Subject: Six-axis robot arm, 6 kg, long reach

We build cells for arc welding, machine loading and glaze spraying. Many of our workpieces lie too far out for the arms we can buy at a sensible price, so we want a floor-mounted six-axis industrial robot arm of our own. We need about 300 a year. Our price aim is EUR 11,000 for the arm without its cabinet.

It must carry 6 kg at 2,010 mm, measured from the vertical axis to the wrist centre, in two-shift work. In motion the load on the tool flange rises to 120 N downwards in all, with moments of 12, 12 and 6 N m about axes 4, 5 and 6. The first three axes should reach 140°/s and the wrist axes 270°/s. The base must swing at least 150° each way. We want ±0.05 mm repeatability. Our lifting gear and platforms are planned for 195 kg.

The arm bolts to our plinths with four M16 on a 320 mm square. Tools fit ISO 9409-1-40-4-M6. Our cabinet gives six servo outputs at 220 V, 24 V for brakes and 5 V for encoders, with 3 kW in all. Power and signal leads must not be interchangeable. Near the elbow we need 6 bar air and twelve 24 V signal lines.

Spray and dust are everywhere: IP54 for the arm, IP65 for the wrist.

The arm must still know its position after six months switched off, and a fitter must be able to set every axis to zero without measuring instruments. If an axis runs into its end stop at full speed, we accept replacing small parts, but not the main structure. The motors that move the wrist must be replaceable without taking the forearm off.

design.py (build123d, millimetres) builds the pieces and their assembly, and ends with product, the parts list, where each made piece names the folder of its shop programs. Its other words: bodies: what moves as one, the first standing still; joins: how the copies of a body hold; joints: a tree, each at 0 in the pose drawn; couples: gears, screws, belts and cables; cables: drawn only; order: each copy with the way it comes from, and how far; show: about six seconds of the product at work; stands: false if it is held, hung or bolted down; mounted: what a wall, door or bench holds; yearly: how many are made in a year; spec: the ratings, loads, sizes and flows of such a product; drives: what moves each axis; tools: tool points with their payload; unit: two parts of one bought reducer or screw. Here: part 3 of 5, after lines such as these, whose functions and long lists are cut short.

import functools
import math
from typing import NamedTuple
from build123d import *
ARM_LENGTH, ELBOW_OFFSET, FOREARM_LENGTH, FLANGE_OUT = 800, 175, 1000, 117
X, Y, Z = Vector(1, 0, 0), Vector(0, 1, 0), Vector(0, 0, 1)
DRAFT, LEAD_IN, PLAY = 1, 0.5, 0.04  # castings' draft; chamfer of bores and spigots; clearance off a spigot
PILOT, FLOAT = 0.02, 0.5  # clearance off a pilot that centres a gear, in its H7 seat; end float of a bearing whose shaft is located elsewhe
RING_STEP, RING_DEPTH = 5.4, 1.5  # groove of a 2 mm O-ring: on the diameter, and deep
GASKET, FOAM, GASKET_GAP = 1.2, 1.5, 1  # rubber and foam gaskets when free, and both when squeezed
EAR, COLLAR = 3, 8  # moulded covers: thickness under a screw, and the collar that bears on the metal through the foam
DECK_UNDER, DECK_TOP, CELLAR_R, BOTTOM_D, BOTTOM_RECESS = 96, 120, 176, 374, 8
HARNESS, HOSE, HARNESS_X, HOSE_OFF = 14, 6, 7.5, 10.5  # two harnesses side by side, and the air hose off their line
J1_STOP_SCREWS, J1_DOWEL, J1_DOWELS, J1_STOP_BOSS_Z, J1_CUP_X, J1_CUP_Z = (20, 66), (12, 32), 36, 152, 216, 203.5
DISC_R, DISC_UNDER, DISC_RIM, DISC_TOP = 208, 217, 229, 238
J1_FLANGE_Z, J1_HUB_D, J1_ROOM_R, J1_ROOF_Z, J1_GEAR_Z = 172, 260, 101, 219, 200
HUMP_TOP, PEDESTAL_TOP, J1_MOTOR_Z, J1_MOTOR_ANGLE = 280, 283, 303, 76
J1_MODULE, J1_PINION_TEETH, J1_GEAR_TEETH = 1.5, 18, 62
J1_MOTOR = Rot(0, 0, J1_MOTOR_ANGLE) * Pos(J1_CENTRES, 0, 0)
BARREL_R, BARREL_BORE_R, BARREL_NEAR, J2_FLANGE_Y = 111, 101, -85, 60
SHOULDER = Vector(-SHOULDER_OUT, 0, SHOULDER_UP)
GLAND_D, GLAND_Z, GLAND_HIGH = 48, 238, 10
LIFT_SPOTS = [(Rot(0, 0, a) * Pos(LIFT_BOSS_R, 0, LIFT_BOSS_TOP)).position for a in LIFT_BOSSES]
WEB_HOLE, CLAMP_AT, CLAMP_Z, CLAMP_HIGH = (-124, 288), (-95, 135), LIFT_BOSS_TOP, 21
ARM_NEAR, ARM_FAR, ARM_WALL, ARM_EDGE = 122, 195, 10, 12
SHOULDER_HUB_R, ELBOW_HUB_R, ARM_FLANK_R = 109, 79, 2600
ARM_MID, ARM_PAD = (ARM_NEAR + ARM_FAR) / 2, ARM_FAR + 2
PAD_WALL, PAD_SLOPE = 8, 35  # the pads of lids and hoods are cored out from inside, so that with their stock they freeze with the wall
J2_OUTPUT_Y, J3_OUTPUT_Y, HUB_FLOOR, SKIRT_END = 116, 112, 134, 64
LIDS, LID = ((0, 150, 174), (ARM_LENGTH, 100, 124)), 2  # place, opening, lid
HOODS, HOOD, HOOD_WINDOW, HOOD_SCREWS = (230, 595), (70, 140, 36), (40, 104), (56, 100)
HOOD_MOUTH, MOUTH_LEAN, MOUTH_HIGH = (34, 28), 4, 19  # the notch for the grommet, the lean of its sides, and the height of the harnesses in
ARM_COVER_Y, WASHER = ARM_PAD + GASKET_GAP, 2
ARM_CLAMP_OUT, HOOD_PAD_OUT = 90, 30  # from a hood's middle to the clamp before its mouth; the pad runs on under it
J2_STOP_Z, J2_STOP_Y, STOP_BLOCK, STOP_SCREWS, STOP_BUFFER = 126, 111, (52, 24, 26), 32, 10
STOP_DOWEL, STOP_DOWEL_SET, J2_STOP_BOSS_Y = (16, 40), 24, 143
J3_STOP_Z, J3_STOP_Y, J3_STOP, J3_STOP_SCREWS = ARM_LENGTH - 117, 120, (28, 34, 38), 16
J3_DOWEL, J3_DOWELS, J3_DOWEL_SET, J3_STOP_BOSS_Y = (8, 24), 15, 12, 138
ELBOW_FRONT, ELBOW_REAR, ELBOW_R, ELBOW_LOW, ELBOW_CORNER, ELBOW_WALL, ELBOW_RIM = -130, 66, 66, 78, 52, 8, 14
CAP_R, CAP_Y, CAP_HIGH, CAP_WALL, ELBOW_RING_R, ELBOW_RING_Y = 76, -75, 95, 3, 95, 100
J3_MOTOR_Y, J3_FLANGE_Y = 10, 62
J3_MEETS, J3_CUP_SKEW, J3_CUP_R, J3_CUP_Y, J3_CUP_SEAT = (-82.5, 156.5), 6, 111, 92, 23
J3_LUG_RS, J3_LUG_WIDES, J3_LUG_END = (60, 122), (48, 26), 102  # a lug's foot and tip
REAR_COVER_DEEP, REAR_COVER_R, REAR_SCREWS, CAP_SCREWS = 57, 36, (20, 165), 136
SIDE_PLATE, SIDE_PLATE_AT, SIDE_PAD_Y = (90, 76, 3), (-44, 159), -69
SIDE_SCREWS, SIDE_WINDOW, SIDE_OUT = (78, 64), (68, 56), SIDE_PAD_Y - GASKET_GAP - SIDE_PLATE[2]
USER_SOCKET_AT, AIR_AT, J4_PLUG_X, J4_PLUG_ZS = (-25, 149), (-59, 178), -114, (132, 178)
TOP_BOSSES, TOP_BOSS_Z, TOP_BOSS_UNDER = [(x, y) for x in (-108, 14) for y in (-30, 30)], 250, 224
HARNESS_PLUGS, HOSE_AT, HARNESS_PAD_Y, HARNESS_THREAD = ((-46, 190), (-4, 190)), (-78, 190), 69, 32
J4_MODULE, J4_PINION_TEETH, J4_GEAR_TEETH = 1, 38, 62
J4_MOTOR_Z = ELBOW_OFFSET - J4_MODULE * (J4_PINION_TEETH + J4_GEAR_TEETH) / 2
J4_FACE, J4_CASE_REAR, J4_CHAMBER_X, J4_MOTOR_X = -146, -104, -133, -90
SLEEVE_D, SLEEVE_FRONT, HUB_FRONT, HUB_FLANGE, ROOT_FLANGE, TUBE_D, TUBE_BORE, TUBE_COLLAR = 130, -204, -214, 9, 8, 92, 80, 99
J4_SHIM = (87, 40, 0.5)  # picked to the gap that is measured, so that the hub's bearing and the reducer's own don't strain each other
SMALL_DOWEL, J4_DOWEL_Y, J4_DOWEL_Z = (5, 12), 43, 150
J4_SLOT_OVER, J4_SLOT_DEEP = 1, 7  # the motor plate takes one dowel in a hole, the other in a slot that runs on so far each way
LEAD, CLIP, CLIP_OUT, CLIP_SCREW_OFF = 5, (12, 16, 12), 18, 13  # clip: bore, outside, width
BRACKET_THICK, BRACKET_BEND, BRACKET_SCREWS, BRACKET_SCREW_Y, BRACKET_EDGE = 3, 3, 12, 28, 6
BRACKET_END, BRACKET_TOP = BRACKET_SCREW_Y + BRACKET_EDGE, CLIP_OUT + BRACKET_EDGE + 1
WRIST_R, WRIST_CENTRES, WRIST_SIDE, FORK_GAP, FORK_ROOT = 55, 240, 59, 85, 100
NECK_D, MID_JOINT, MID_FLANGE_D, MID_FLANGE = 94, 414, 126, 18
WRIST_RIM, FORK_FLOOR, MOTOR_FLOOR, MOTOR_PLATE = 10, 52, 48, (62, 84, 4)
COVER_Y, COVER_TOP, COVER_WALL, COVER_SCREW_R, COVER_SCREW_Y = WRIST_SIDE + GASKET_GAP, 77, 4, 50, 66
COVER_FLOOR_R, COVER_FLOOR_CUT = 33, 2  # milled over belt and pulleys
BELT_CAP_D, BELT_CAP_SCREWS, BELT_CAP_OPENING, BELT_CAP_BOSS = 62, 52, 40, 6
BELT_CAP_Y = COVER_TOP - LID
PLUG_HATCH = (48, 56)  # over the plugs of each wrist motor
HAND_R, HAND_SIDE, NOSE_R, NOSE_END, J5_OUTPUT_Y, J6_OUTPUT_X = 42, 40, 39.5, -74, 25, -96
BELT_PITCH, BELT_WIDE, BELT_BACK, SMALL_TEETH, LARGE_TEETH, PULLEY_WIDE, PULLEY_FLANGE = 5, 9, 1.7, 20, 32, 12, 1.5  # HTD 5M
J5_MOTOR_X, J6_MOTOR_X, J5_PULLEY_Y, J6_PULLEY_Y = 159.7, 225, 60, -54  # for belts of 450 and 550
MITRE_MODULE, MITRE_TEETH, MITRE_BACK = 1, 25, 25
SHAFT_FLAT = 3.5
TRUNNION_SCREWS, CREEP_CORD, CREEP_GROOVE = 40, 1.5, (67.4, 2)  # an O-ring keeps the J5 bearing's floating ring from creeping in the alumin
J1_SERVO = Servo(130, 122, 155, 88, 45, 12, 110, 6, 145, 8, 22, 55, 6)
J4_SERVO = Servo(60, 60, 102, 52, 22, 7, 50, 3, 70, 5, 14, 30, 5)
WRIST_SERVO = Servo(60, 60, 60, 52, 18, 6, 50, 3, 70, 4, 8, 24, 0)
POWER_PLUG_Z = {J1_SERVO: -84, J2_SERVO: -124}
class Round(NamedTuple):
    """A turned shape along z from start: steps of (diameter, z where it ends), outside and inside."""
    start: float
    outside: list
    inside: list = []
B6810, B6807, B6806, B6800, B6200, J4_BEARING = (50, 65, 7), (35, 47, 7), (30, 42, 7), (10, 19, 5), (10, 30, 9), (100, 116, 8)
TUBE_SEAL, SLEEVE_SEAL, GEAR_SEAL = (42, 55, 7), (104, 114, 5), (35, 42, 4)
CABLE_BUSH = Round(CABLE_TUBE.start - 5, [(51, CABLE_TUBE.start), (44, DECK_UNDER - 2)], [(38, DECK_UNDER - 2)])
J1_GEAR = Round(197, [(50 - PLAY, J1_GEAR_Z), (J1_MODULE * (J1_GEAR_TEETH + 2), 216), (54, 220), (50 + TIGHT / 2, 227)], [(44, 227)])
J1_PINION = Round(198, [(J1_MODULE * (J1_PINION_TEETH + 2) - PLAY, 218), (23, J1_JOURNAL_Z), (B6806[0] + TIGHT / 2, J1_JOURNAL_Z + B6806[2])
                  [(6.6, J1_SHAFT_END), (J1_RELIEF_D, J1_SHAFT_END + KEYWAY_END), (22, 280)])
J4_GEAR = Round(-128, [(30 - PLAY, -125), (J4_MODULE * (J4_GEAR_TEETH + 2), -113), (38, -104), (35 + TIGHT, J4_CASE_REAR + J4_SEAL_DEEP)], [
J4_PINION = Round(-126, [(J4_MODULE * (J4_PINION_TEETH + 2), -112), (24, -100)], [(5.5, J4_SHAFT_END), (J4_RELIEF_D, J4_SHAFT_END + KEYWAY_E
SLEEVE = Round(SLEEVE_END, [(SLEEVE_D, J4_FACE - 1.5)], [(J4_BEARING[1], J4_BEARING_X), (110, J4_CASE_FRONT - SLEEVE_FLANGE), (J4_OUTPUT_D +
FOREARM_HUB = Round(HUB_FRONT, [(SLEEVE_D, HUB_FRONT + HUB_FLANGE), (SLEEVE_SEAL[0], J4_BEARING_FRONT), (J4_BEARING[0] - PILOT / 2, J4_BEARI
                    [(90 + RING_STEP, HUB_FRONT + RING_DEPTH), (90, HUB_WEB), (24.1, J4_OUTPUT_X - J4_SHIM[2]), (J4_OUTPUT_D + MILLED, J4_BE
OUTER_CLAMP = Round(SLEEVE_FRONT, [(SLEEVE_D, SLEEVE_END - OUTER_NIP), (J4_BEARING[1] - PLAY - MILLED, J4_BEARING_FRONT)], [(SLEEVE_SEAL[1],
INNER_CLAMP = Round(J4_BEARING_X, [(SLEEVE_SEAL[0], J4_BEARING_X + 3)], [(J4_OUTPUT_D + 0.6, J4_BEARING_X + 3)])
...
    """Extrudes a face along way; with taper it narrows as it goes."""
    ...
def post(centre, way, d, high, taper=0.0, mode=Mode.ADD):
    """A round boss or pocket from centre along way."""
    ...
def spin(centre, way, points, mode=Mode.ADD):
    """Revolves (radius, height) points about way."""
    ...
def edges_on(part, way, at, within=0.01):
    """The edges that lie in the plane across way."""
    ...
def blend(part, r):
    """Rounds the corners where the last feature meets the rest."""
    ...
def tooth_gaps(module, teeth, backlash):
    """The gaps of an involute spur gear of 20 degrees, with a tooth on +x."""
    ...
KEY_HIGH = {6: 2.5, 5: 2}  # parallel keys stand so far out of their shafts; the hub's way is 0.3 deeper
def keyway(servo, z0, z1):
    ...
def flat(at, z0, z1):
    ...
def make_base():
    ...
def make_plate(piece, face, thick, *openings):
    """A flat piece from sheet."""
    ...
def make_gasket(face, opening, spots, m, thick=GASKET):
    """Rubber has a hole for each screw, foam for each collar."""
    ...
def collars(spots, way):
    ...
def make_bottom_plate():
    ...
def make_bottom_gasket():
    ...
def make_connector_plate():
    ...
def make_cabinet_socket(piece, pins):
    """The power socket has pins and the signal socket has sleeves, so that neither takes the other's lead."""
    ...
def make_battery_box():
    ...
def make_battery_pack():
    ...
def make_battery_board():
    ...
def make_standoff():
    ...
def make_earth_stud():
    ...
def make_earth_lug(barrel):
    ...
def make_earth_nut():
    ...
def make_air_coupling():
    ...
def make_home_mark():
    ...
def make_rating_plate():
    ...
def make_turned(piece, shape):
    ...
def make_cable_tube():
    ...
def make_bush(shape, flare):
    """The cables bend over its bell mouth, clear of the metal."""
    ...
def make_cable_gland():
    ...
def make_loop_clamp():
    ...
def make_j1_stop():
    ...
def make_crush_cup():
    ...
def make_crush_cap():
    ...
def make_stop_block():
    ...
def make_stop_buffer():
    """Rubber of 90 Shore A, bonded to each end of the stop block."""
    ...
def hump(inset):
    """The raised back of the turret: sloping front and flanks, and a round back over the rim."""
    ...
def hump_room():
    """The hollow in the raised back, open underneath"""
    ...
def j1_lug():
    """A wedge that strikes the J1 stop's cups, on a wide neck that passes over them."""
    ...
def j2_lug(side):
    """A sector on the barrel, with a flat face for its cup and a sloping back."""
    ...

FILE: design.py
def turret_casting(stock=0):
    """Disc, raised back, motor pedestal, shoulder barrel and its ribs."""
    x, z = SHOULDER.X, SHOULDER.Z
    side = lambda y: Plane.XZ.offset(-y)
    with BuildPart() as turret:
        with BuildSketch(Plane.XZ) as plate:
            Polygon((0, DISC_TOP), (DISC_R - 14, DISC_TOP), (DISC_R, DISC_RIM), (DISC_R - 0.5, DISC_UNDER), (DISC_R - 18, DISC_UNDER), (DISC_R - 22, DISC_UNDER + 5),
                    (J1_HUB_D / 2 + 8, DISC_UNDER + 5), (J1_HUB_D / 2, DISC_UNDER - 3), (J1_HUB_D / 2 - 1, J1_FLANGE_Z - stock), (0, J1_FLANGE_Z - stock), align=None)
            fillet([v for v in plate.vertices() if v.Y == DISC_TOP and v.X > 0], 14)
        revolve(axis=Axis.Z)
        add(hump(0))
        fillet([e for e in turret.edges(Select.NEW) if e.center().X < 100], 8)
        draw(J1_MOTOR * pad((12, 0, DISC_TOP - 1), Z, 86, 98, 12), Z, PEDESTAL_TOP + stock - DISC_TOP + 1, DRAFT)
        post((0, 0, DISC_TOP - 1), Z, 72, GLAND_Z + GLAND_HIGH - DISC_TOP + 1, 20)
        post((*J1_PLUG_AT[:2], DISC_TOP - 1), Z, 26, J1_PLUG_AT[2] + stock - DISC_TOP + 1, 20)
        for spot in LIFT_SPOTS:
            spin(spot, Z, [(0, -12), (17, -12), (17, -9), (14, -7), (12.4, 0), (12.4 - stock / 5, stock), (0, stock)])
        draw(along(Z, (*CLAMP_AT, DISC_TOP - 1), 20) * pad((0, 0, 0), Z, 72, 28, 10), Z, CLAMP_Z - DISC_TOP + 1, 10)
        add(j1_lug())
        # shoulder: web, front strut, upright rib, curved rib, barrel, stop lugs
        strut = [(x - 89, z - 66), (x + 4, DISC_TOP + 6), (x + 6, DISC_TOP - 4)]
        draw(outline([*strut, (-84, DISC_TOP - 4), (-84, z)], side(4)), Y, 22)
        with BuildPart() as front:
            draw(outline([*strut, (x + 24, DISC_TOP - 4), (x + 19, DISC_TOP + 12), (x - 72, z - 62)], side(-36)), Y, 86)
            fillet([e for y in (-36, 50) for e in edges_on(front, Y, y) if e.length > 100], 6)
        with BuildPart() as upright:
            draw(outline([(-92, DISC_TOP - 1), (-72, DISC_TOP - 1), (-77, z - 30), (x + BARREL_R - 1, z + 12), (-92, z)], side(BARREL_NEAR + 1)), Y, 26 - BARREL_NEAR - 1)
            fillet([e for e in edges_on(upright, Y, BARREL_NEAR + 1) if e.length > 100 and e.center().X < -90], 6)
        with BuildPart() as rib:
            with BuildSketch(side(BARREL_NEAR + 2)):
                with BuildLine():
                    sweep_down = Spline((x + BARREL_R - 2, z + 16), (-76, 408), (-54, 368), (-12, 323), (36, 291), (84, HUMP_TOP - 2))
                    Polyline(sweep_down @ 1, (84, DISC_TOP - 1), (-86, DISC_TOP - 1), sweep_down @ 0)
                make_face()
            extrude(amount=-13)
            fillet(rib.edges().filter_by(GeomType.BSPLINE), 4)
        cove = Face.make_rect(8, 8, Plane((-70, BARREL_NEAR - 1, DISC_TOP + 3), x_dir=Y, z_dir=X)) - disc((-70, BARREL_NEAR - 5, DISC_TOP + 7), X, 14)
        draw(cove.faces().sort_by(SortBy.AREA)[-1], X, 122)
        spin(SHOULDER, Y, [(0, BARREL_NEAR), (BARREL_R - 3, BARREL_NEAR), (BARREL_R, BARREL_NEAR + 3), (BARREL_R, J2_FLANGE_Y - 2), (BARREL_R - 2, J2_FLANGE_Y), (BARREL_R - 2, J2_FLANGE_Y + stock), (0, J2_FLANGE_Y + stock)])
        add([j2_lug(way) for way in J2_LUGS])
        # rooms: motor recess, J2 grease room, J1 gear room, the hollow under the raised back, cable hole
        spin(SHOULDER, Y, [(0, BARREL_NEAR), (BARREL_BORE_R + 2, BARREL_NEAR), (BARREL_BORE_R, BARREL_NEAR + 2), (BARREL_BORE_R - 2, 2), (BARREL_BORE_R - 8, 8), (0, 8)], Mode.SUBTRACT)
        draw(pad(SHOULDER + Y * 9, -Y, 142, 142, 24), -Y, 9 + stock)
        post(SHOULDER + Y * (J2_FLANGE_Y + stock), -Y, 148, 33 + stock, 3, Mode.SUBTRACT)
        spin((0, 0, 0), Z, [(0, J1_FLANGE_Z - stock), (J1_ROOM_R, J1_FLANGE_Z - stock), (J1_ROOM_R - 2, J1_ROOF_Z - 6), (J1_ROOM_R - 5, J1_ROOF_Z - 3), (0, J1_ROOF_Z - 3)], Mode.SUBTRACT)
        add(hump_room(), mode=Mode.SUBTRACT)
        post((WEB_HOLE[0], 0, WEB_HOLE[1]), Y, 48, 30, mode=Mode.SUBTRACT)
    return turret.part


def make_turret():
    with BuildPart() as turret:
        add(turret_casting())
        machine("Turret")
    return turret.part


J1_PLATE, J1_PLATE_SPIGOT = (132, 132, 14), (50 - PILOT, 6)


def make_j1_motor_plate():
    with BuildPart() as plate:
        draw(pad((0, 0, 0), Z, *J1_PLATE), Z, J1_MOTOR_Z - PEDESTAL_TOP)
        chamfer(edges_on(plate, Z, 0) + edges_on(plate, Z, J1_MOTOR_Z - PEDESTAL_TOP), LEAD_IN)
        turn(Round(-J1_PLATE_SPIGOT[1], [(J1_PLATE_SPIGOT[0], 2)]))
        machine("J1 motor plate")
    return plate.part


# What each gear's teeth are thinned by. J1's two make 0.14 in the mesh as hobbed, of which hardening, runout and the seats leave 0.06 at least.
J1_BACKLASH, J4_BACKLASH = 0.07, 0.08


def teeth_span(shape, module, teeth):
    k = next(k for k, (d, _) in enumerate(shape.outside) if abs(d - module * (teeth + 2)) < 0.1)
    return [shape.start, *(z for _, z in shape.outside)][k : k + 2]


def make_gear(piece, shape, module, teeth, backlash, servo=None):
    low, high = teeth_span(shape, module, teeth)
    with BuildPart() as gear:
        turn(shape)
        extrude([Pos(0, 0, low) * gap for gap in tooth_gaps(module, teeth, backlash)], amount=high - low, dir=Z, mode=Mode.SUBTRACT)
        if servo:
            keyway(servo, shape.inside[1][1], shape.inside[-1][1])
        machine(piece)
    return gear.part


def make_j1_centre_gear():
    return make_gear("J1 centre gear", J1_GEAR, J1_MODULE, J1_GEAR_TEETH, J1_BACKLASH)


def make_j1_pinion():
    return make_gear("J1 pinion", J1_PINION, J1_MODULE, J1_PINION_TEETH, J1_BACKLASH, J1_SERVO)


def harness_ways(y, z, hose, long):
    """Bores along y that grip the two harnesses at height z, and the hose over (1) or under (-1) them."""
    for x, high, d in ((-HARNESS_X, z, HARNESS), (HARNESS_X, z, HARNESS), (0, z + hose * HOSE_OFF, HOSE)):
        post((x, y, high), Y, d, long, mode=Mode.SUBTRACT)


def make_harness_clamp(piece, high, hose):
    tall = high + HARNESS / 2 + 7 + 3 * hose
    with BuildPart() as clamp:
        draw(stadium(9, (-26, 26), Plane.XY), Z, 5)
        draw(pad((0, -9, tall / 2), Y, 40, tall, 10), Y, 18)
        harness_ways(-9, high, hose, 18)
        machine(piece)
    return clamp.part


# ---------------------------------------------------------------- upper arm
def arm_outline(y, inset=0):
    """Two hubs, joined by hollow flanks."""
    a, b = SHOULDER_HUB_R + ARM_FLANK_R, ELBOW_HUB_R + ARM_FLANK_R
    z = (a * a - b * b + ARM_LENGTH**2) / (2 * ARM_LENGTH)
    low, high, flanks = Vector(0, y, 0), Vector(0, y, ARM_LENGTH), []
    for side in (-1, 1):
        centre = Vector(side * math.sqrt(a * a - z * z), y, z)
        flanks.append([centre + (p - centre).normalized() * (ARM_FLANK_R + inset) for p in (low, (low + high) / 2, high)])
    hubs = [(flanks[0][0], low - Z * (SHOULDER_HUB_R - inset), flanks[1][0]), (flanks[0][2], high + Z * (ELBOW_HUB_R - inset), flanks[1][2])]
    return Face(Wire([Edge.make_three_point_arc(*arc) for arc in flanks + hubs]))


def hood_pads(y, inset=0):
    """Each carries a hood, and the clamp before its mouth."""
    return [pad((0, y, z + side * HOOD_PAD_OUT / 2), Y, HOOD[0] + 4 - 2 * inset, HOOD[1] + 4 + HOOD_PAD_OUT - 2 * inset, 12 - inset) for z, side in zip(HOODS, (-1, 1))]


def upper_arm_skin(stock=0):
    with BuildPart() as arm:
        for way in (Y, -Y):
            draw(arm_outline(ARM_MID), way, ARM_FAR - ARM_MID, 1.5 * DRAFT)
        fillet(edges_on(arm, Y, ARM_NEAR) + edges_on(arm, Y, ARM_FAR), ARM_EDGE)
        spin((0, 0, 0), Y, [(0, ARM_NEAR + 16), (SHOULDER_HUB_R - 1.2, ARM_NEAR + 16), (SHOULDER_HUB_R - 2.6, SKIRT_END - stock), (98, SKIRT_END - stock), (96, 104), (90, 104), (89, J2_OUTPUT_Y - 9), (0, J2_OUTPUT_Y - 9)])
        blend(arm, 8)
        spin((0, 0, ARM_LENGTH), Y, [(0, ARM_NEAR + 16), (ELBOW_HUB_R - 1.2, ARM_NEAR + 16), (ELBOW_HUB_R - 2.5, J3_OUTPUT_Y - 8 - stock), (0, J3_OUTPUT_Y - 8 - stock)])
        blend(arm, 8)
        for z, _, lid in LIDS:
            post((0, ARM_FAR - 1, z), Y, lid + 4, 3 + stock, 10)
        for face in hood_pads(ARM_FAR - 1):
            draw(face, Y, 3 + stock, 10)
        draw(pad((0, ARM_NEAR + 1, J2_STOP_Z + 1), -Y, 86, 30, 6), -Y, ARM_NEAR + 1 - J2_STOP_Y + stock, 8)
        draw(pad((0, ARM_NEAR + 1, J2_STOP_Z - 16), -Y, 76, 30, 6), -Y, ARM_NEAR - 1 - J2_STOP_Y, 8)
        draw(pad((0, ARM_NEAR + 1, J3_STOP_Z), -Y, 36, 42, 5), -Y, ARM_NEAR + 1 - J3_STOP_Y + stock, 10)
    return arm.part


def upper_arm_room(stock=0, past=1):
    """The core: the hollow, its recesses under the pads, and its windows in the far side."""
    roof = ARM_FAR - ARM_WALL
    with BuildPart() as room:
        draw(arm_outline(ARM_NEAR + ARM_WALL, ARM_WALL), Y, ARM_FAR - ARM_NEAR - 2 * ARM_WALL)
        fillet(edges_on(room, Y, ARM_NEAR + ARM_WALL) + edges_on(room, Y, roof), 5)
        for face in [disc((0, roof, z), Y, lid) for z, _, lid in LIDS] + hood_pads(roof, 2):
            draw(face, Y, ARM_PAD - PAD_WALL - roof, PAD_SLOPE)
        for z, opening, _ in LIDS:
            post((0, ARM_NEAR, z), Y, opening - 14, HUB_FLOOR + stock - ARM_NEAR, mode=Mode.SUBTRACT)
            post((0, ARM_MID, z), Y, opening, ARM_PAD + stock + past - ARM_MID)
        draw(pad((0, ARM_NEAR, J2_STOP_Z), Y, 66, 48, 12), Y, J2_STOP_BOSS_Y - ARM_NEAR, 10, Mode.SUBTRACT)
        draw(pad((0, ARM_NEAR, J3_STOP_Z), Y, 44, 50, 10), Y, J3_STOP_BOSS_Y - ARM_NEAR, 10, Mode.SUBTRACT)
        for z in HOODS:
            draw(pad((0, ARM_MID, z), Y, *HOOD_WINDOW, 16), Y, ARM_PAD + stock + past - ARM_MID)
    return room.part


def make_upper_arm():
    with BuildPart() as arm:
        add(upper_arm_skin())
        add(upper_arm_room(), mode=Mode.SUBTRACT)
        machine("Upper arm")
    return arm.part


def make_shoulder_lid():
    return make_plate("Shoulder lid", disc((0, 0, 0), Z, LIDS[0][2]), LID)


def make_elbow_lid():
    return make_plate("Elbow lid", disc((0, 0, 0), Z, LIDS[1][2]), LID)


def lid_gasket(opening, lid):
    return make_gasket(disc((0, 0, 0), Z, lid), disc((0, 0, 0), Z, opening), on_axis(0, opening + 13, 6), 4)


def make_shoulder_gasket():
    return lid_gasket(*LIDS[0][1:])


def make_elbow_gasket():
    return lid_gasket(*LIDS[1][1:])


def make_hub_washer():
    with BuildPart() as washer:
        post((0, 0, 0), Z, 20, WASHER)
        post((0, 0, 0), Z, 10.5, WASHER, mode=Mode.SUBTRACT)
    return washer.part


def hood_mouth():
    """The notch is open below, so that the hood drops over the harness."""
    with BuildPart() as notch:
        draw(pad((0, HOOD[1] / 2 - 4, 0), Z, HOOD_MOUTH[0], 20, 0), Z, HOOD_MOUTH[1], MOUTH_LEAN)
    return notch.part


def make_hood_grommet():
    """Its lips lie on both sides of the hood's wall."""
    (wide, high), end = HOOD_MOUTH, HOOD[1] / 2
    top = wide / 2 - high * math.tan(math.radians(MOUTH_LEAN))
    section = lambda y, by: outline([(-wide / 2 - by, 0), (wide / 2 + by, 0), (top + by, high + by), (-top - by, high + by)], Plane.XZ.offset(-y))
    with BuildPart() as grommet:
        draw(section(end - 12, 0.3), Y, 12)
        draw(section(end - 12, 2), Y, 5.4)
        draw(pad((0, end - 2.6, high), Y, 2 * top - 2, 4, 0), Y, 2.6)
        harness_ways(end - 12, MOUTH_HIGH, -1, 12)
    return grommet.part


def make_hood_gasket():
    return make_gasket(pad((0, 0, 0), Z, *HOOD[:2], 10), pad((0, 0, 0), Z, *HOOD_WINDOW, 16), grid((0, 0, 0), Z, *HOOD_SCREWS), 4, FOAM)


def make_cable_hood():
    """Leads the harness into the arm at a flat angle; its mouth is at +y."""
    (wide, long, high), mouth = HOOD, hood_mouth()
    with BuildPart() as hood:
        for inset, mode in ((0, Mode.ADD), (CAP_WALL, Mode.SUBTRACT)):
            with BuildPart(mode=mode) as shell:
                with BuildSketch(Plane.YZ):
                    with BuildLine():
                        back = TangentArc((10, high - inset), (-long / 2 + 6 + 1.7 * inset, 0), tangent=(-1, 0))
                        Polyline(back @ 1, (long, 0), (long, high - inset), back @ 0)
                    make_face()
                extrude(amount=wide, both=True)
                draw(pad((0, -4, 0), Z, 46 - 2 * inset, long + 4 - 2 * inset, 0), Z, high, 2 * DRAFT, Mode.INTERSECT)
                fillet([e for e in shell.edges() if e.center().Z > 5 and e.center().Y > -long / 2 and abs(e.center().X) + max(e.center().Y - 40, 0) > 10], 6 - inset)
            if not inset:
                draw(pad((0, 0, 0), Z, wide, long, 10), Z, EAR)
        for z, r in ((EAR, CAP_WALL / 2), (0, CAP_WALL)):  # the wall's root on the flange, and under it
            fillet(hood.faces().filter_by(Plane.XY).filter_by_position(Axis.Z, z - 0.1, z + 0.1)[0].inner_wires()[0].edges(), r)
        add(mouth, mode=Mode.SUBTRACT)
        collars(grid((0, 0, 0), Z, *HOOD_SCREWS), Z)
        machine("Cable hood")
    return hood.part


# ---------------------------------------------------------------- elbow
def elbow_section(x, inset=0):
    r, low, corner, half = ELBOW_R - inset, ELBOW_LOW + inset, ELBOW_CORNER - inset, ELBOW_R - ELBOW_CORNER
    p = lambda y, z: Vector(x, y, z)
    edges = [Edge.make_three_point_arc(p(-r, ELBOW_OFFSET), p(0, ELBOW_OFFSET + r), p(r, ELBOW_OFFSET)), Edge.make_line(p(-half, low), p(half, low))]
    for side in (-1, 1):
        edges += [Edge.make_line(p(side * r, ELBOW_OFFSET), p(side * r, low + corner)), Edge.make_tangent_arc(p(side * r, low + corner), -Z, p(side * half, low))]
    return Face(Wire(edges))


def harness_pad(y):
    return stadium(23, (HOSE_AT[0] + 8, HARNESS_PLUGS[1][0]), Plane((0, y, HOSE_AT[1]), x_dir=X, z_dir=Y))


def port_pad(y):
    return pad((J4_PLUG_X, y, sum(J4_PLUG_ZS) / 2), Y, 24, 72, 9)


def elbow_skin(stock=0):
    side = lambda y: Plane.XZ.offset(-y)
    with BuildPart() as elbow:
        draw(elbow_section(ELBOW_FRONT - stock), X, ELBOW_REAR - ELBOW_FRONT + 2 * stock)
        neck = outline([(ELBOW_FRONT + 2, 118), (ELBOW_FRONT + 2, 78), (-97, 4), (-84, -22), (30, -22), (44, 70), (44, 118)], side(0))
        with BuildPart() as web:
            for way in (Y, -Y):
                draw(neck, way, 60, 1.5 * DRAFT)
            fillet(edges_on(web, Y, 60) + edges_on(web, Y, -60), 4)
        with BuildSketch(Plane.XY) as barrel:
            Polygon((0, CAP_Y - stock), (CAP_R - stock / 50, CAP_Y - stock), (CAP_R + 1.5, -8), (ELBOW_RING_R, -8), (ELBOW_RING_R - 1.8, ELBOW_RING_Y - 3), (ELBOW_RING_R - 4.8, ELBOW_RING_Y), (ELBOW_RING_R - 5.1, ELBOW_RING_Y + 3), (0, ELBOW_RING_Y + 3), align=None)
            fillet([v for v in barrel.vertices() if v.Y == -8], 8)
            split(bisect_by=side(ELBOW_RING_Y + stock))
        revolve(axis=Axis.Y)
        # stop lugs: a flat face for the cup, and a sloping back
        (foot, tip), front = J3_LUG_RS, J3_CUP_SEAT - J3_CUP_Y * math.tan(math.radians(DRAFT))
        for end, at in J3_LUGS.items():
            lug = outline([(-end * (front + x), z) for x, z in ((0, foot), (0, tip), (J3_LUG_WIDES[1], tip), (J3_LUG_WIDES[0], foot))], side(0))
            with BuildPart():
                draw(at * lug.fillet_2d(4, lug.vertices()), Y, J3_LUG_END, DRAFT)
                draw(at * pad((0, ELBOW_RING_Y - 4, 0), Y, 2 * tip, 2 * ELBOW_RING_R, 0), Y, J3_LUG_END, -DRAFT, Mode.SUBTRACT)
        draw(pad((SIDE_PLATE_AT[0], -40, SIDE_PLATE_AT[1]), -Y, SIDE_PLATE[0] + 4, SIDE_PLATE[1] + 4, 5), -Y, -SIDE_PAD_Y - 40 + stock, 2 * DRAFT)
        draw(port_pad(-50), -Y, -SIDE_PAD_Y - 50 + stock, 3 * DRAFT)
        draw(harness_pad(45), Y, HARNESS_PAD_Y - 45 + stock, 3 * DRAFT)
        for x, y in TOP_BOSSES:
            post((x, y, 222), Z, 18, TOP_BOSS_Z + stock - 222, 3 * DRAFT)
            blend(elbow, 4)
        pocket = outline([(-112, 70), (-90, 14), (-80, 14), (-70, 44), (-50, 70)], side(-61))
        draw(pocket.fillet_2d(5, pocket.vertices()), Y, 38, 2 * DRAFT, Mode.SUBTRACT)
        blend(elbow, 3)
        spin((0, 0, 0), Y, [(0, 31), (48, 31), (52, J3_FLANGE_Y + 3), (66, J3_FLANGE_Y + 4), (67.5, ELBOW_RING_Y + stock), (0, ELBOW_RING_Y + stock)], Mode.SUBTRACT)
    return elbow.part


def elbow_room(stock=0, past=1):
    """The core: the J4 motor's room, the J3 motor's well, the way between them and the side window."""
    with BuildPart() as room:
        draw(elbow_section(ELBOW_FRONT + 28, ELBOW_WALL), X, ELBOW_REAR - ELBOW_FRONT - 46)
        for x, y in TOP_BOSSES:
            post((x, y, TOP_BOSS_UNDER), Z, 20, 20, mode=Mode.SUBTRACT)
        draw(elbow_section(ELBOW_FRONT - stock - past, ELBOW_RIM + stock), X, ELBOW_REAR - ELBOW_FRONT + 2 * (stock + past))
        post((0, J3_MOTOR_Y - 3, 0), -Y, 120, J3_MOTOR_Y - 3 - CAP_Y + stock + past)
        neck = outline([(-100, 96), (-100, 52), (-86, 22), (-72, 22), (-52, 50), (-30, 66), (-30, 96)], Plane.XZ.offset(14))
        draw(neck.fillet_2d(6, neck.vertices()), Y, 54)
        draw(pad((0, -32, 45), Z, 44, 36, 10), Z, 75)
        draw(pad((SIDE_PLATE_AT[0], -40, SIDE_PLATE_AT[1]), -Y, *SIDE_WINDOW, 10), -Y, -SIDE_PAD_Y - 40 + stock + past)
    return room.part


def make_elbow_housing():
    with BuildPart() as elbow:
        add(elbow_skin())
        add(elbow_room(), mode=Mode.SUBTRACT)
        machine("Elbow housing")
    return elbow.part


def cap_section(inset):
    with BuildSketch(Plane.XZ) as sketch:
        Polygon((0, 0), (CAP_R - 1 - inset, 0), (CAP_R - 3 - inset, 60 - inset / 2), (50 - inset, 80 - inset / 2), (47 - inset, CAP_HIGH - inset), (0, CAP_HIGH - inset), align=None)
        for x, r in ((47, 8 - inset), (50, 6 + inset), (CAP_R - 3, 30 - inset)):
            fillet([v for v in sketch.vertices() if abs(v.X - x + inset) < 1e-6], r)
    return sketch.sketch.face()


def scallop(spot, way, out, inset):
    """The open well over a screw of a moulded cover, or inset from it the wall round it."""
    plane = Plane(spot + way * EAR * (not inset), x_dir=out, z_dir=way)
    draw(stadium(4.5 + inset, (0, 14), plane), way, CAP_HIGH, -DRAFT, Mode.SUBTRACT)


def make_elbow_cap():
    skin, room = cap_section(0), cap_section(CAP_WALL)
    with BuildPart() as cap:
        revolve(skin, Axis.Z)
        with BuildPart(mode=Mode.SUBTRACT) as hollow:
            revolve(room, Axis.Z)
            for spot in on_axis(0, CAP_SCREWS, 4):
                scallop(spot, Z, spot, CAP_WALL)
                fillet([e for e in hollow.edges(Select.NEW) if e.center().Z > EAR], CAP_WALL / 2)
        for spot in on_axis(0, CAP_SCREWS, 4):
            scallop(spot, Z, spot, 0)
        collars(on_axis(0, CAP_SCREWS, 4), Z)
        machine("Elbow cap")
    return cap.part


def make_cap_gasket():
    return make_gasket(disc((0, 0, 0), Z, 2 * CAP_R - 1), disc((0, 0, 0), Z, 120), on_axis(0, CAP_SCREWS, 4), 4, FOAM)


def make_rear_cover():
    wells = list(zip(elbow_rim(0, 7, REAR_SCREWS), elbow_rim(0, 0, REAR_SCREWS)))
    with BuildPart() as cover:
        draw(elbow_section(0, 0.5), X, REAR_COVER_DEEP, DRAFT)
        fillet(edges_on(cover, X, REAR_COVER_DEEP), REAR_COVER_R)
        with BuildPart(mode=Mode.SUBTRACT) as room:
            draw(elbow_section(0, 0.5 + CAP_WALL), X, REAR_COVER_DEEP - CAP_WALL, DRAFT)
            fillet(edges_on(room, X, REAR_COVER_DEEP - CAP_WALL), REAR_COVER_R - CAP_WALL)
            for spot, skin in wells:
                scallop(spot, X, skin - spot, CAP_WALL)
        for spot, skin in wells:
            scallop(spot, X, skin - spot, 0)
        collars([spot for spot, _ in wells], X)
        machine("Rear cover")
    return cover.part


def make_rear_gasket():
    lay = along(X).inverse()
    return make_gasket(lay * elbow_section(0), lay * elbow_section(0, ELBOW_RIM), [(lay * Pos(p)).position for p in elbow_rim(0, 7, REAR_SCREWS)], 4, FOAM)


def make_side_plate():
    return make_plate("Side plate", pad((0, 0, 0), Z, *SIDE_PLATE[:2], 4), SIDE_PLATE[2])


def make_side_gasket():
    return make_gasket(pad((0, 0, 0), Z, *SIDE_PLATE[:2], 4), pad((0, 0, 0), Z, *SIDE_WINDOW, 10), grid((0, 0, 0), Z, *SIDE_SCREWS), 3)


def make_user_socket():
    with BuildPart() as socket:
        turn(Round(-14, [(15, -6), (18, 0), (26, 3), (22, 8), (25, 16)]))
    return socket.part


def make_harness_plug():
    with BuildPart() as plug:
        turn(Round(-26, [(28, -12), (HARNESS_THREAD, 0), (38, 4), (35, 9), (38, 22), (24, 34)]))
    return plug.part


J4_CHAMBER = ((ELBOW_OFFSET, 37), (J4_MOTOR_Z, 24))  # height and radius round gear and pinion


def gear_chamber(x):
    (z0, r0), (z1, r1) = J4_CHAMBER
    return belt_face(z0 - z1, r0, r1).moved(along(X, (x, 0, z0), 180))


def belt_face(centres, r0, r1):
    """Two circles on the x axis and the tangents between them."""
    a = math.acos((r0 - r1) / centres)
    one, other = ([Vector(c + r * math.cos(a), side * r * math.sin(a)) for side in (1, -1)] for c, r in ((0, r0), (centres, r1)))
    return Face(Wire([Edge.make_three_point_arc(one[0], (-r0, 0), one[1]), Edge.make_three_point_arc(other[0], (centres + r1, 0), other[1]), *map(Edge.make_line, one, other)]))


def make_j4_gear_case():
    with BuildPart() as case:
        draw(elbow_section(J4_FACE), X, ELBOW_FRONT - J4_FACE)
        draw(elbow_section(ELBOW_FRONT, ELBOW_RIM + PLAY), X, J4_CASE_REAR - ELBOW_FRONT)
        chamfer(edges_on(case, X, J4_FACE) + edges_on(case, X, J4_CASE_REAR), LEAD_IN)
        draw(gear_chamber(J4_CASE_REAR), -X, J4_CASE_REAR - J4_CHAMBER_X, mode=Mode.SUBTRACT)
        machine("J4 gear case")
    return case.part


def dowel_slot():
    """The slot's floor. It points at the other dowel, so that its flanks hold the gears' centre distance."""
    return stadium((SMALL_DOWEL[0] + PILOT) / 2, (-J4_SLOT_OVER, J4_SLOT_OVER), Plane(J4_DOWEL_SPOTS[1] + X * J4_SLOT_DEEP, x_dir=Y, z_dir=X))


def make_j4_motor_plate():
    with BuildPart() as plate:
        draw(elbow_section(J4_CASE_REAR, ELBOW_RIM + 1), X, J4_MOTOR_X - J4_CASE_REAR)
        draw(dowel_slot(), -X, J4_SLOT_DEEP, mode=Mode.SUBTRACT)
        machine("J4 motor plate")
    return plate.part


def make_j4_gear():
    return make_gear("J4 gear", J4_GEAR, J4_MODULE, J4_GEAR_TEETH, J4_BACKLASH)


def make_j4_pinion():
    return make_gear("J4 pinion", J4_PINION, J4_MODULE, J4_PINION_TEETH, J4_BACKLASH, J4_SERVO)


# ---------------------------------------------------------------- forearm
def make_root_sleeve():
    return make_turned("Root sleeve", SLEEVE)


def make_forearm_hub():
    return make_turned("Forearm hub", FOREARM_HUB)


def make_outer_clamp_ring():
    return make_turned("Outer clamp ring", OUTER_CLAMP)


def make_inner_clamp_ring():
    return make_turned("Inner clamp ring", INNER_CLAMP)


def make_j4_shim():
    outside, bore, thick = J4_SHIM
    return make_plate(None, disc((0, 0, 0), Z, outside), thick, disc((0, 0, 0), Z, bore), *(disc((p.X, p.Y, 0), Z, CLEARANCE[5]) for p in J4_OUTPUT_SPOTS))


def bracket_strip(y0, y1, z=0):
    return pad((BRACKET_SCREWS / 2, (y0 + y1) / 2, z), Z, BRACKET_SCREWS + 2 * BRACKET_EDGE, y1 - y0, BRACKET_EDGE - 1)


def make_lead_bracket():
    """Its foot lies on z = 0, and its leg stands beside the leads, which run along z."""
    leg, end, top = CLIP[1] / 2, BRACKET_END, BRACKET_TOP
    with BuildPart() as bracket:
        with BuildSketch(Plane.YZ.offset(-BRACKET_EDGE)) as angle:
            Polygon((leg, 0), (end, 0), (end, BRACKET_THICK), (leg + BRACKET_THICK, BRACKET_THICK), (leg + BRACKET_THICK, top), (leg, top), align=None)
            for k in (0, 1):
                fillet(angle.vertices().sort_by_distance((leg + k * BRACKET_THICK, k * BRACKET_THICK, 0))[0], BRACKET_BEND + (1 - k) * BRACKET_THICK)
        extrude(amount=BRACKET_SCREWS + 2 * BRACKET_EDGE)
        fillet(bracket.edges().filter_by(Axis.Z).group_by(Axis.Y)[-1], BRACKET_EDGE - 1)
        fillet(bracket.edges().filter_by(Axis.Y).group_by(Axis.Z)[-1], BRACKET_EDGE - 1)
        machine("Lead bracket")
    return bracket.part


def make_lead_clip():
    bore, outside, wide = CLIP
    with BuildPart() as clip:
        post((0, 0, -wide / 2), Z, outside, wide)
        draw(pad(((CLIP_SCREW_OFF + 5) / 2, bore / 2, 0), Y, CLIP_SCREW_OFF + 5, wide - 3, 0), Y, (outside - bore) / 2)
        post((0, 0, -wide / 2), Z, bore, wide, mode=Mode.SUBTRACT)
        machine("Lead clip")
    return clip.part


def make_guide_tube():
    with BuildPart() as tube:
        post((0, 0, GUIDE_TUBE.start), Z, GUIDE_TUBE.outside[0][0], GUIDE_TUBE.outside[0][1] - GUIDE_TUBE.start)
        post((0, 0, GUIDE_TUBE.start), Z, GUIDE_TUBE.inside[0][0], GUIDE_TUBE.inside[0][1] - GUIDE_TUBE.start, mode=Mode.SUBTRACT)
    return tube.part


def tube_end(face, way, flange_r, thick, stock):
    """One end of the forearm tube as (x, radius), from the bore over spigot, flange and collar to the tube."""
    r, high = TUBE_SPIGOT[0] / 2, TUBE_SPIGOT[1]
    if stock:
        points = [(high + stock + 1, TUBE_BORE / 2), (stock + high - 1, r + 3), (stock - 1, flange_r), (1 - stock - thick, flange_r)]
    else:
        points = [(high, TUBE_BORE / 2), (high, r - LEAD_IN), (high - LEAD_IN, r), (0, r), (0, flange_r), (-thick, flange_r), (-thick, TUBE_COLLAR / 2)]
    return [(face + way * x, radius) for x, radius in points + [(-thick - 4, TUBE_COLLAR / 2), (-thick - 8, TUBE_D / 2)]]

def forearm_tube_casting(stock=0):
    with BuildPart() as tube:
        with BuildSketch(Plane.XY) as wall:
            Polygon(*tube_end(TUBE_ENDS[1], 1, 64, ROOT_FLANGE, stock), *tube_end(TUBE_ENDS[0], -1, MID_FLANGE_D / 2, MID_FLANGE - 2, stock)[::-1], align=None)
            fillet([v for v in wall.vertices() if v.Y == TUBE_D / 2], 5)
        revolve(axis=Axis.X)
        with BuildPart():  # the lug for the lead bracket
            draw(TUBE_BRACKET * bracket_strip(BRACKET_SCREW_Y - BRACKET_EDGE - 1, TUBE_BORE, stock), X, 16 + stock)
            post((TUBE_ENDS[0] - TUBE_SPIGOT[1] - stock, 0, 0), X, TUBE_BORE + 4, 16 + stock, mode=Mode.INTERSECT)
    return tube.part


def make_forearm_tube():
    with BuildPart() as tube:
        add(forearm_tube_casting())
        machine("Forearm tube")
    return tube.part


# ---------------------------------------------------------------- wrist
def wrist_oval(y, inset=0):
    return stadium(WRIST_R - inset, (0, WRIST_CENTRES), level(Y, y))


def wrist_skin(stock=0):
    with BuildPart() as wrist:
        for side in (-1, 1):
            draw(wrist_oval(side * (WRIST_SIDE + stock)), -Y * side, WRIST_SIDE + stock - FORK_GAP / 2)
        draw(wrist_oval(-FORK_GAP / 2, 3), Y, FORK_GAP)
        with BuildSketch(Plane.XY) as neck:
            Polygon((WRIST_CENTRES, 0), (MID_JOINT + stock, 0), (MID_JOINT + stock, MID_FLANGE_D / 2), (MID_JOINT - MID_FLANGE, MID_FLANGE_D / 2), (MID_JOINT - MID_FLANGE - 2, NECK_D / 2), (WRIST_CENTRES, NECK_D / 2), align=None)
            fillet([v for v in neck.vertices() if v.X == MID_JOINT - MID_FLANGE - 2], 4)
            fillet([v for v in neck.vertices() if v.X == MID_JOINT - MID_FLANGE], 1.5)
        revolve(axis=Axis.X)
        blend(wrist, 3)
        for way in (Z, -Z):
            gap = pad((FORK_ROOT - 100, 0, 0), Z, 200, FORK_GAP + 0.4, 10)
            draw(gap, way, WRIST_R + 1, -DRAFT, Mode.SUBTRACT)
    return wrist.part


def wrist_room(past=1):
    """The core: the motors' room, their windows, the hatches over their plugs and the neck."""
    with BuildPart() as room:
        draw(stadium(44, (FORK_ROOT + 53, WRIST_CENTRES), level(Y, -37)), Y, 74)
        draw(pad((FORK_ROOT + 65, -37, 0), Y, 110, 86, 8), Y, 74)
        post((WRIST_CENTRES, 0, 0), X, TUBE_BORE - 2, MID_JOINT - WRIST_CENTRES + past)
        for x, way in ((J5_MOTOR_X, Y), (J6_MOTOR_X, -Y)):
            draw(pad((x, 0, 0), way, 68, 63, 5), way, WRIST_SIDE + past)
            draw(pad((x, 0, 0), -way, *PLUG_HATCH, 10), -way, WRIST_SIDE + past)
    return room.part


def motor_bay(y, inset=0):
    """The deeper part of a side pocket."""
    return stadium(WRIST_R - WRIST_RIM - inset, (FORK_ROOT + 48, WRIST_CENTRES), level(Y, y))


CREEP_GROOVE_AT = Vector(0, (B6810[2] - CREEP_GROOVE[1]) / 2 - FORK_FLOOR, 0)


def make_wrist_body():
    with BuildPart() as wrist:
        add(wrist_skin())
        add(wrist_room(), mode=Mode.SUBTRACT)
        for side in (-1, 1):
            draw(wrist_oval(side * FORK_FLOOR, WRIST_RIM), Y * side, 10, mode=Mode.SUBTRACT)
            draw(motor_bay(side * MOTOR_FLOOR), Y * side, 10, mode=Mode.SUBTRACT)
        machine("Wrist body")
        post(CREEP_GROOVE_AT, Y, *CREEP_GROOVE, mode=Mode.SUBTRACT)
    return wrist.part


def cover_casting(capped, stock=0):
    oval = lambda z, r: stadium(r, (0, WRIST_CENTRES), Plane.XY.offset(z))
    with BuildPart() as cover:
        draw(oval(COVER_Y + 9, WRIST_R - 0.4), -Z, 9 + stock, -2 * DRAFT)
        draw(oval(COVER_Y + 9, WRIST_R - 0.4), Z, COVER_TOP - COVER_Y - 9, 64)
        fillet(edges_on(cover, Z, COVER_Y + 9), 4)
        fillet(edges_on(cover, Z, COVER_TOP), 20)
        with BuildPart(mode=Mode.SUBTRACT):
            draw(oval(COVER_Y + 8, WRIST_R - WRIST_RIM - 0.5), -Z, 8 + stock, -3 * DRAFT)
            draw(oval(COVER_Y + 8, WRIST_R - WRIST_RIM - 0.5), Z, COVER_TOP - COVER_WALL - COVER_FLOOR_CUT - COVER_Y - 8, 64)
        if capped:
            post((0, 0, COVER_TOP - COVER_WALL), -Z, BELT_CAP_D + 10, COVER_TOP - COVER_WALL - BELT_CAP_Y + GASKET_GAP + BELT_CAP_BOSS, 30)
    return cover.part


def cover_floor(capped):
    return stadium(COVER_FLOOR_R, (capped * (BELT_CAP_D + 10), WRIST_CENTRES), Plane.XY.offset(COVER_TOP - COVER_WALL))


def make_cover(piece, capped):
    with BuildPart() as cover:
        add(cover_casting(capped))
        draw(cover_floor(capped), -Z, COVER_FLOOR_CUT, mode=Mode.SUBTRACT)
        machine(piece)
    return cover.part


def make_near_cover():
    return make_cover("Near cover", True)


def make_far_cover():
    return make_cover("Far cover", False)


def make_cover_gasket():
    oval = lambda r: stadium(r, (0, WRIST_CENTRES), Plane.XY)
    return make_gasket(oval(WRIST_R), oval(WRIST_R - WRIST_RIM), [Vector(p.X, p.Z) for p in cover_spots(0)], 3)


def make_belt_cap():
    """Lies flush in the near cover; with it off, the J6 belt's teeth can be looked over."""
    return make_plate("Belt cap", disc((0, 0, 0), Z, BELT_CAP_D), LID)


def make_belt_cap_gasket():
    return make_gasket(disc((0, 0, 0), Z, BELT_CAP_D), disc((0, 0, 0), Z, BELT_CAP_OPENING), on_axis(0, BELT_CAP_SCREWS, 12, 15), 3)


def make_wrist_motor_plate():
    """Its slots tension the belt."""
    slots = [stadium(CLEARANCE[4] / 2, (p.X - 2, p.X + 2), Plane.XY.shift_origin((0, p.Y, 0))) for p in grid((0, 0, 0), Z, 32, 73)]
    return make_plate("Wrist motor plate", pad((0, 0, 0), Z, *MOTOR_PLATE[:2], 12), MOTOR_PLATE[2], disc((0, 0, 0), Z, WRIST_SERVO.pilot + 0.3), *slots)


GROOVE_WIDE, GROOVE_DEEP = 3.2, 2.2


def pulley_d(teeth):
    return teeth * BELT_PITCH / math.pi - 1.14


def pulley_blank(teeth):
    return Round(0, [(round(pulley_d(teeth)) + 5, PULLEY_FLANGE), (round(pulley_d(teeth), 2), PULLEY_WIDE)], [(8, PULLEY_WIDE)])


def make_pulley(piece, teeth):
    """One flange each: the two pulleys of a belt have theirs on opposite sides."""
    root = pulley_d(teeth) / 2 - GROOVE_DEEP + GROOVE_WIDE / 2
    groove = stadium(GROOVE_WIDE / 2, (root, root + 3), Plane.XY.offset(PULLEY_FLANGE))
    with BuildPart() as pulley:
        turn(pulley_blank(teeth))
        extrude([groove.rotate(Axis.Z, 360 * k / teeth) for k in range(teeth)], amount=PULLEY_WIDE, dir=Z, mode=Mode.SUBTRACT)
        machine(piece)
    return pulley.part


def make_small_pulley():
    return make_pulley("Small pulley", SMALL_TEETH)


def make_large_pulley():
    return make_pulley("Large pulley", LARGE_TEETH)


def make_belt(centres, driven):
    r0, r1 = pulley_d(driven) / 2 + 0.02, pulley_d(SMALL_TEETH) / 2 + 0.02
    a = math.acos((r0 - r1) / centres)
    with BuildPart() as belt:
        draw(belt_face(centres, r0 + BELT_BACK, r1 + BELT_BACK), Z, BELT_WIDE)
        draw(belt_face(centres, r0, r1), Z, BELT_WIDE, mode=Mode.SUBTRACT)
        teeth = [(r0 * math.cos(a) + s * math.sin(a), side * (r0 * math.sin(a) - s * math.cos(a)), 0) for s in range(15, int(centres) - 14, BELT_PITCH) for side in (1, -1)]
        extrude([disc(p, Z, 3) for p in teeth], amount=BELT_WIDE)
    return belt.part


def tilting_casting(stock=0):
    with BuildPart() as housing:
        post((0, -HAND_SIDE - stock, 0), Y, 2 * HAND_R, 2 * (HAND_SIDE + stock))
        post((0, 0, 0), -X, 2 * NOSE_R, stock - NOSE_END)
    return housing.part


def make_tilting_housing():
    with BuildPart() as housing:
        add(tilting_casting())
        machine("Tilting housing")
    return housing.part


def make_trunnion():
    return make_turned("Trunnion", TRUNNION)


CROSS_FLATS = ((SHAFT_FLAT, -64, -57), (4.5, -23, -17))


def make_cross_shaft():
    with BuildPart() as shaft:
        turn(CROSS_SHAFT)
        for sizes in CROSS_FLATS:
            flat(*sizes)
    return shaft.part


def make_mitre_gear():
    """Straight teeth, 20 degrees; the origin is the apex of the cones."""
    r, m, s = MITRE_MODULE * MITRE_TEETH / 2, MITRE_MODULE, math.sqrt(0.5)
    inner = 0.7
    back = lambda h, f=1.0: ((r + h * s) * f, (h * s - r) * f)  # on the back cone, h above the pitch circle
    flank = [(-1.25 * m, 0.36 * m), (0, 0.85 * m), (1.3 * m, 1.5 * m)]  # height and half width of a gap

    def gap(f):
        one, other = ([Vector(back(h, f)[0], side * w * f, back(h, f)[1]) for h, w in flank] for side in (1, -1))
        return Wire([Edge.make_three_point_arc(*one), Edge.make_line(one[2], other[2]), Edge.make_three_point_arc(*other[::-1]), Edge.make_line(other[0], one[0])])

    cutter = Solid.make_loft([gap(1.06), gap(inner - 0.08)], ruled=True)
    with BuildPart() as gear:
        revolve(half_section([(5, -MITRE_BACK), (6.4, -MITRE_BACK), (6.4, 1 - MITRE_BACK), (10, 1 - MITRE_BACK), (10, back(-2.2 * m)[1]), back(-2.2 * m), back(m), back(m, inner), back(-2.2 * m, inner), (5, back(-2.2 * m, inner)[1])]), Axis.Z)
        add([cutter.rotate(Axis.Z, 360 * k / MITRE_TEETH) for k in range(MITRE_TEETH)], mode=Mode.SUBTRACT)
        machine("Mitre gear")
    return gear.part


def make_tool_flange():
    return make_turned("Tool flange", TOOL_FLANGE)


# ---------------------------------------------------------------- motors, reducers and standard parts
def servo_rooms(servo):
    """Where stator, brake and encoder end along z, and the stator's bore."""
    return -0.68 * servo.length, -servo.length + 4, -servo.length - servo.cap + 3, round(0.5 * servo.body)


def make_motor_case(piece, servo):
    stator, brake, encoder, bore = servo_rooms(servo)
    large, r, tail = servo in POWER_PLUG_Z, servo.body / 2, -servo.length - servo.cap
    with BuildPart() as case:
        with BuildSketch(Plane.XY.offset(-servo.flange)) as body:
            Rectangle(servo.body, servo.body)
            chamfer(body.vertices(), 0.17 * servo.body)
            with PolarLocations(servo.circle / 2, 4, 45):
                Circle(HEAD[servo.screw] / 2 + 1.5, mode=Mode.SUBTRACT)
        extrude(amount=servo.flange - servo.length)
        with BuildSketch() as flange:
            Rectangle(servo.frame, servo.frame)
            chamfer(flange.vertices(), 0.1 * servo.frame)
        extrude(amount=-servo.flange)
        post((0, 0, 0), Z, servo.pilot - PILOT, servo.pilot_high)
        post((0, 0, -servo.length), -Z, servo.cap_d, servo.cap)
        fillet(edges_on(case, Z, tail), 0.07 * servo.cap_d)
        if large:
            post((0, 0, -servo.length), -Z, servo.body - 12, 7, 30)
            with Locations((0, 0, -servo.length - 2)), PolarLocations(r + 1, 4, 28):
                Cylinder(3.5, 4)  # tie bolts
            with Locations((0, 0, -servo.length - 7)), PolarLocations(servo.cap_d / 2 + 3.5, 3, 60):
                Cylinder(2.75, 4)  # screws of the end shield
            with Locations((0, 0, tail)), PolarLocations(0.4 * servo.cap_d - 1, 4, 45):
                Cylinder(2.75, 3)  # screws of the encoder's cap
            for z, d, x in ((POWER_PLUG_Z[servo], POWER_PLUG[0], r - 2), (-servo.length - servo.cap / 2 - 4, ENCODER_PLUG[0], 20)):
                draw(pad((x, 0, z), X, d + 9, d + 12, 4), X, r + 8 - x)
                post((r + 8, 0, z), X, d, 12)  # MS receptacles, shell sizes 20 and 14
        else:
            for y in (-11, 11):
                draw(pad((servo.cap_d / 2 - 14, y, tail + 2), Z, 14, 12, 1), -Z, 8)  # keyed plugs for power with brake, and for the encoder
        spin((0, 0, 0), Z, [(0, servo.pilot_high), (servo.shaft / 2 + 1.1, servo.pilot_high), (servo.shaft / 2 + 1.1, -servo.flange - 4), (bore / 2, -servo.flange - 4), (bore / 2, stator), (0.37 * servo.body, stator),
                            (0.37 * servo.body, brake), (servo.shaft / 2 + 1.1, brake), (servo.shaft / 2 + 1.1, -servo.length), (0.4 * servo.cap_d, -servo.length), (0.4 * servo.cap_d, encoder), (0, encoder)], Mode.SUBTRACT)
        machine(piece)
    return case.part


def make_rotor(piece, servo):
    stator, _, encoder, bore = servo_rooms(servo)
    with BuildPart() as rotor:
        turn(Round(encoder + 2, [(servo.shaft / 2, -servo.length - 1), (servo.shaft + 2, stator + 2), (bore - 1, -servo.flange - 5), (servo.shaft + 2, servo.pilot_high), (servo.shaft - 0.02, servo.shaft_long)]))
        if servo.key:
            draw(stadium(servo.key / 2 - 0.01, (servo.shaft_long - 12 - servo.shaft / 2, servo.shaft_long - 8), Plane((0, 0, 0), x_dir=Z, z_dir=X)), X, servo.shaft / 2 + KEY_HIGH[servo.key])
        else:
            flat(SHAFT_FLAT, 7, servo.shaft_long)
        machine(piece)
    return rotor.part


def make_brake(servo):
    stator, brake, *_ = servo_rooms(servo)
    d, third = 0.7 * servo.body, (stator - brake) / 4
    with BuildPart() as part:
        turn(Round(brake, [(d, brake + 2 * third), (d - 8, brake + 2.5 * third), (d, brake + 3.4 * third)], [(servo.shaft + 2.4, brake + 3.4 * third)]))
    return part.part


def make_encoder(servo):
    encoder = servo_rooms(servo)[2]
    with BuildPart() as part:
        turn(Round(encoder + 3, [(0.62 * servo.cap_d, -servo.length - 3), (0.74 * servo.cap_d, -servo.length)], [(servo.shaft / 2 + 0.2, -servo.length - 2), (servo.shaft + 3, -servo.length)]))
    return part.part


POWER_PLUG, ENCODER_PLUG = (32, 74, 46), (22, 50, 44)  # shell, length to the corner, length after it


def make_elbow_plug(d, long, drop):
    """An MS elbow plug: coupling nut, bend and cable clamp, which points to +x."""
    with BuildPart() as plug:
        turn(Round(1, [(d + 7, 17), (d + 1, 22), (d + 5, 30), (d - 1, 35), (d + 4, d + 14), (d - 2, long - d / 2)], [(d, 12), (0, long - d / 2)]))
        revolve(disc((0, 0, long - d / 2), Z, d - 2), Axis((d / 2, 0, long - d / 2), Y), 90)
        spin((d / 2, 0, long), X, [(0, 0), (d / 2 - 1, 0), (d / 2 - 1, 4), (d / 2 + 2, 4), (d / 2 + 2, 16), (d / 2 - 3, 18), (d / 2 - 3, drop - d / 2), (0, drop - d / 2)])
        draw(pad((drop - 9, 0, long), X, 9, d + 8, 2), X, 8)
    return plug.part


def make_reducer_part(piece, shape, grooves=(), keyed=None, flats=()):
    with BuildPart() as part:
        turn(shape)
        for d, z in grooves:
            spin((0, 0, z), Z, [(d / 2 - 0.35, -RING_DEPTH), (d / 2 + 2.35, -RING_DEPTH), (d / 2 + 2.35, RING_DEPTH), (d / 2 - 0.35, RING_DEPTH)], Mode.SUBTRACT)
        if keyed:
            keyway(keyed, shape.start, shape.inside[0][1])
        for sizes in flats:
            flat(*sizes)
        machine(piece)
    return part.part


def make_bearing_ring(size, inner):
    bore, outside, wide = size
    deep = 0.32 * (outside - bore)
    with BuildPart() as race:
        turn(Round(0, [(bore + deep, wide)], [(bore, wide)]) if inner else Round(0, [(outside, wide)], [(bore + deep + 0.1, wide)]))
        r, half = (bore + deep) / 2, deep / 4 + 0.05 * (not inner)
        spin((0, 0, wide / 2), Z, [(r, -half), (r + half, 0), (r, half)], Mode.ADD if inner else Mode.SUBTRACT)
    return race.part


def make_lip_seal(bore, outside, wide):
    r, rim = bore / 2, outside / 2
    wall = min(1.6, 0.32 * (rim - r))
    lip = r + wall + 0.6
    with BuildPart() as seal:
        revolve(half_section([(rim, 0), (rim, wide), (r + 0.6, wide), (r, 2), (r + 0.8, 1), (lip, 1), (lip, wide - wall), (rim - wall, wide - wall), (rim - wall, 0)]), Axis.Z)
    return seal.part


def make_o_ring(bore, cord=2):
    with BuildPart() as o_ring:
        Torus((bore + cord) / 2, cord / 2)
    return o_ring.part


def make_dowel(d, long):
    with BuildPart() as dowel:
        turn(Round(0, [(d, long)]))
    return dowel.part


@functools.cache
def make_screw(kind, m, length):
    d, high, key = {"ISO4762": (HEAD.get(m), m, {3: 2.5, 4: 3, 5: 4, 6: 5, 8: 6, 10: 8, 12: 10}.get(m)), "ISO7380": (1.9 * m, 0.55 * m, 2), "DIN908": (14, 3, 5), "DIN906": (m, 0, m / 2), "ISO4026": (m, 0, m / 2)}[kind]
    edge = high * (0.75 if kind == "ISO7380" else 0.1)
    head = [(m / 2, 0), (d / 2, 0), (d / 2, high - edge), (d / 2 - edge, high)] if high else [(m / 2, 0)]
    with BuildPart() as screw:
        revolve(half_section([(0, -length), (0.39 * m, -length), (m / 2, 0.11 * m - length), *head, (0, high)]), Axis.Z)
        with BuildSketch(Plane.XY.offset(high)):
            RegularPolygon(key / 2, 6, major_radius=False)
        extrude(amount=-0.4 * m, mode=Mode.SUBTRACT)
    return screw.part


def placed(piece, shape):
    return [at * shape for _, at in AT[piece]]


def screws(name):
    return placed(name, make_screw(*SCREWS[name]))


if __name__ == "__main__":
    assembly = Compound(children=[
        *placed("Base", make_base()),  # Base
        *placed("Bottom plate", make_bottom_plate()),  # Bottom plate
        *placed("Bottom gasket", make_bottom_gasket()),  # Bottom gasket
        *placed("Connector plate", make_connector_plate()),  # Connector plate
        *placed("Cabinet socket", make_cabinet_socket("Cabinet socket", True)),  # Cabinet socket
        *placed("Signal socket", make_cabinet_socket("Signal socket", False)),  # Signal socket
        *placed("Battery box", make_battery_box()),  # Battery box
        *placed("Battery pack", make_battery_pack()),  # Battery pack
        *placed("Battery board", make_battery_board()),  # Battery board
        *placed("Standoff", make_standoff()),  # Standoff
        *placed("Air coupling", make_air_coupling()),  # Air coupling
        *placed("Earth stud", make_earth_stud()),  # Earth stud
        *placed("Earth lug", make_earth_lug(5)),  # Earth lug
        *placed("Arm earth lug", make_earth_lug(4.4)),  # Arm earth lug
        *placed("Earth nut", make_earth_nut()),  # Earth nut
        *placed("Home mark", make_home_mark()),  # Home mark
        *placed("Rating plate", make_rating_plate()),  # Rating plate
        *placed("Cable tube", make_cable_tube()),  # Cable tube
        *placed("Cable tube O-ring", make_o_ring(O_RINGS["Cable tube O-ring"])),  # Cable tube O-ring
        *placed("Cable gland", make_cable_gland()),  # Cable gland
        *placed("Cable bush", make_bush(CABLE_BUSH, 3)),  # Cable bush
        *placed("Loop clamp", make_loop_clamp()),  # Loop clamp
        *placed("J1 stop", make_j1_stop()),  # J1 stop
        *placed("J1 stop dowel", make_dowel(*J1_DOWEL)),  # J1 stop dowel
        *placed("Crush cup", make_crush_cup()),  # Crush cup
        *placed("Crush cap", make_crush_cap()),  # Crush cap
        *placed("Stop block", make_stop_block()),  # Stop block
        *placed("Stop buffer", make_stop_buffer()),  # Stop buffer
        *placed("Stop dowel", make_dowel(*STOP_DOWEL)),  # Stop dowel
        *placed("J1 reducer carrier", make_reducer_part("J1 reducer carrier", J1_CARRIER, grooves=[(O_RINGS[name], DECK_TOP) for name in ("J1 carrier O-ring", "J1 deck O-ring")])),  # J1 reducer carrier
        *placed("J1 carrier O-ring", make_o_ring(O_RINGS["J1 carrier O-ring"])),  # J1 carrier O-ring
        *placed("J1 deck O-ring", make_o_ring(O_RINGS["J1 deck O-ring"])),  # J1 deck O-ring
        *placed("J1 reducer case", make_reducer_part("J1 reducer case", J1_CASE)),  # J1 reducer case
        *placed("J1 case O-ring", make_o_ring(O_RINGS["J1 case O-ring"])),  # J1 case O-ring
        *placed("J1 reducer input", make_reducer_part("J1 reducer input", J1_INPUT)),  # J1 reducer input
        *placed("J1 centre gear", make_j1_centre_gear()),  # J1 centre gear
        *placed("Bearing 6810 inner", make_bearing_ring(B6810, True)),  # Bearing 6810 inner
        *placed("Bearing 6810 outer", make_bearing_ring(B6810, False)),  # Bearing 6810 outer
        *placed("Cable tube seal", make_lip_seal(*TUBE_SEAL)),  # Cable tube seal
        *placed("Turret", make_turret()),  # Turret
        *placed("Harness clamp", make_harness_clamp("Harness clamp", CLAMP_HIGH, 1)),  # Harness clamp
        *placed("J1 motor plate", make_j1_motor_plate()),  # J1 motor plate
        *placed("Motor O-ring 50", make_o_ring(O_RINGS["Motor O-ring 50"])),  # Motor O-ring 50
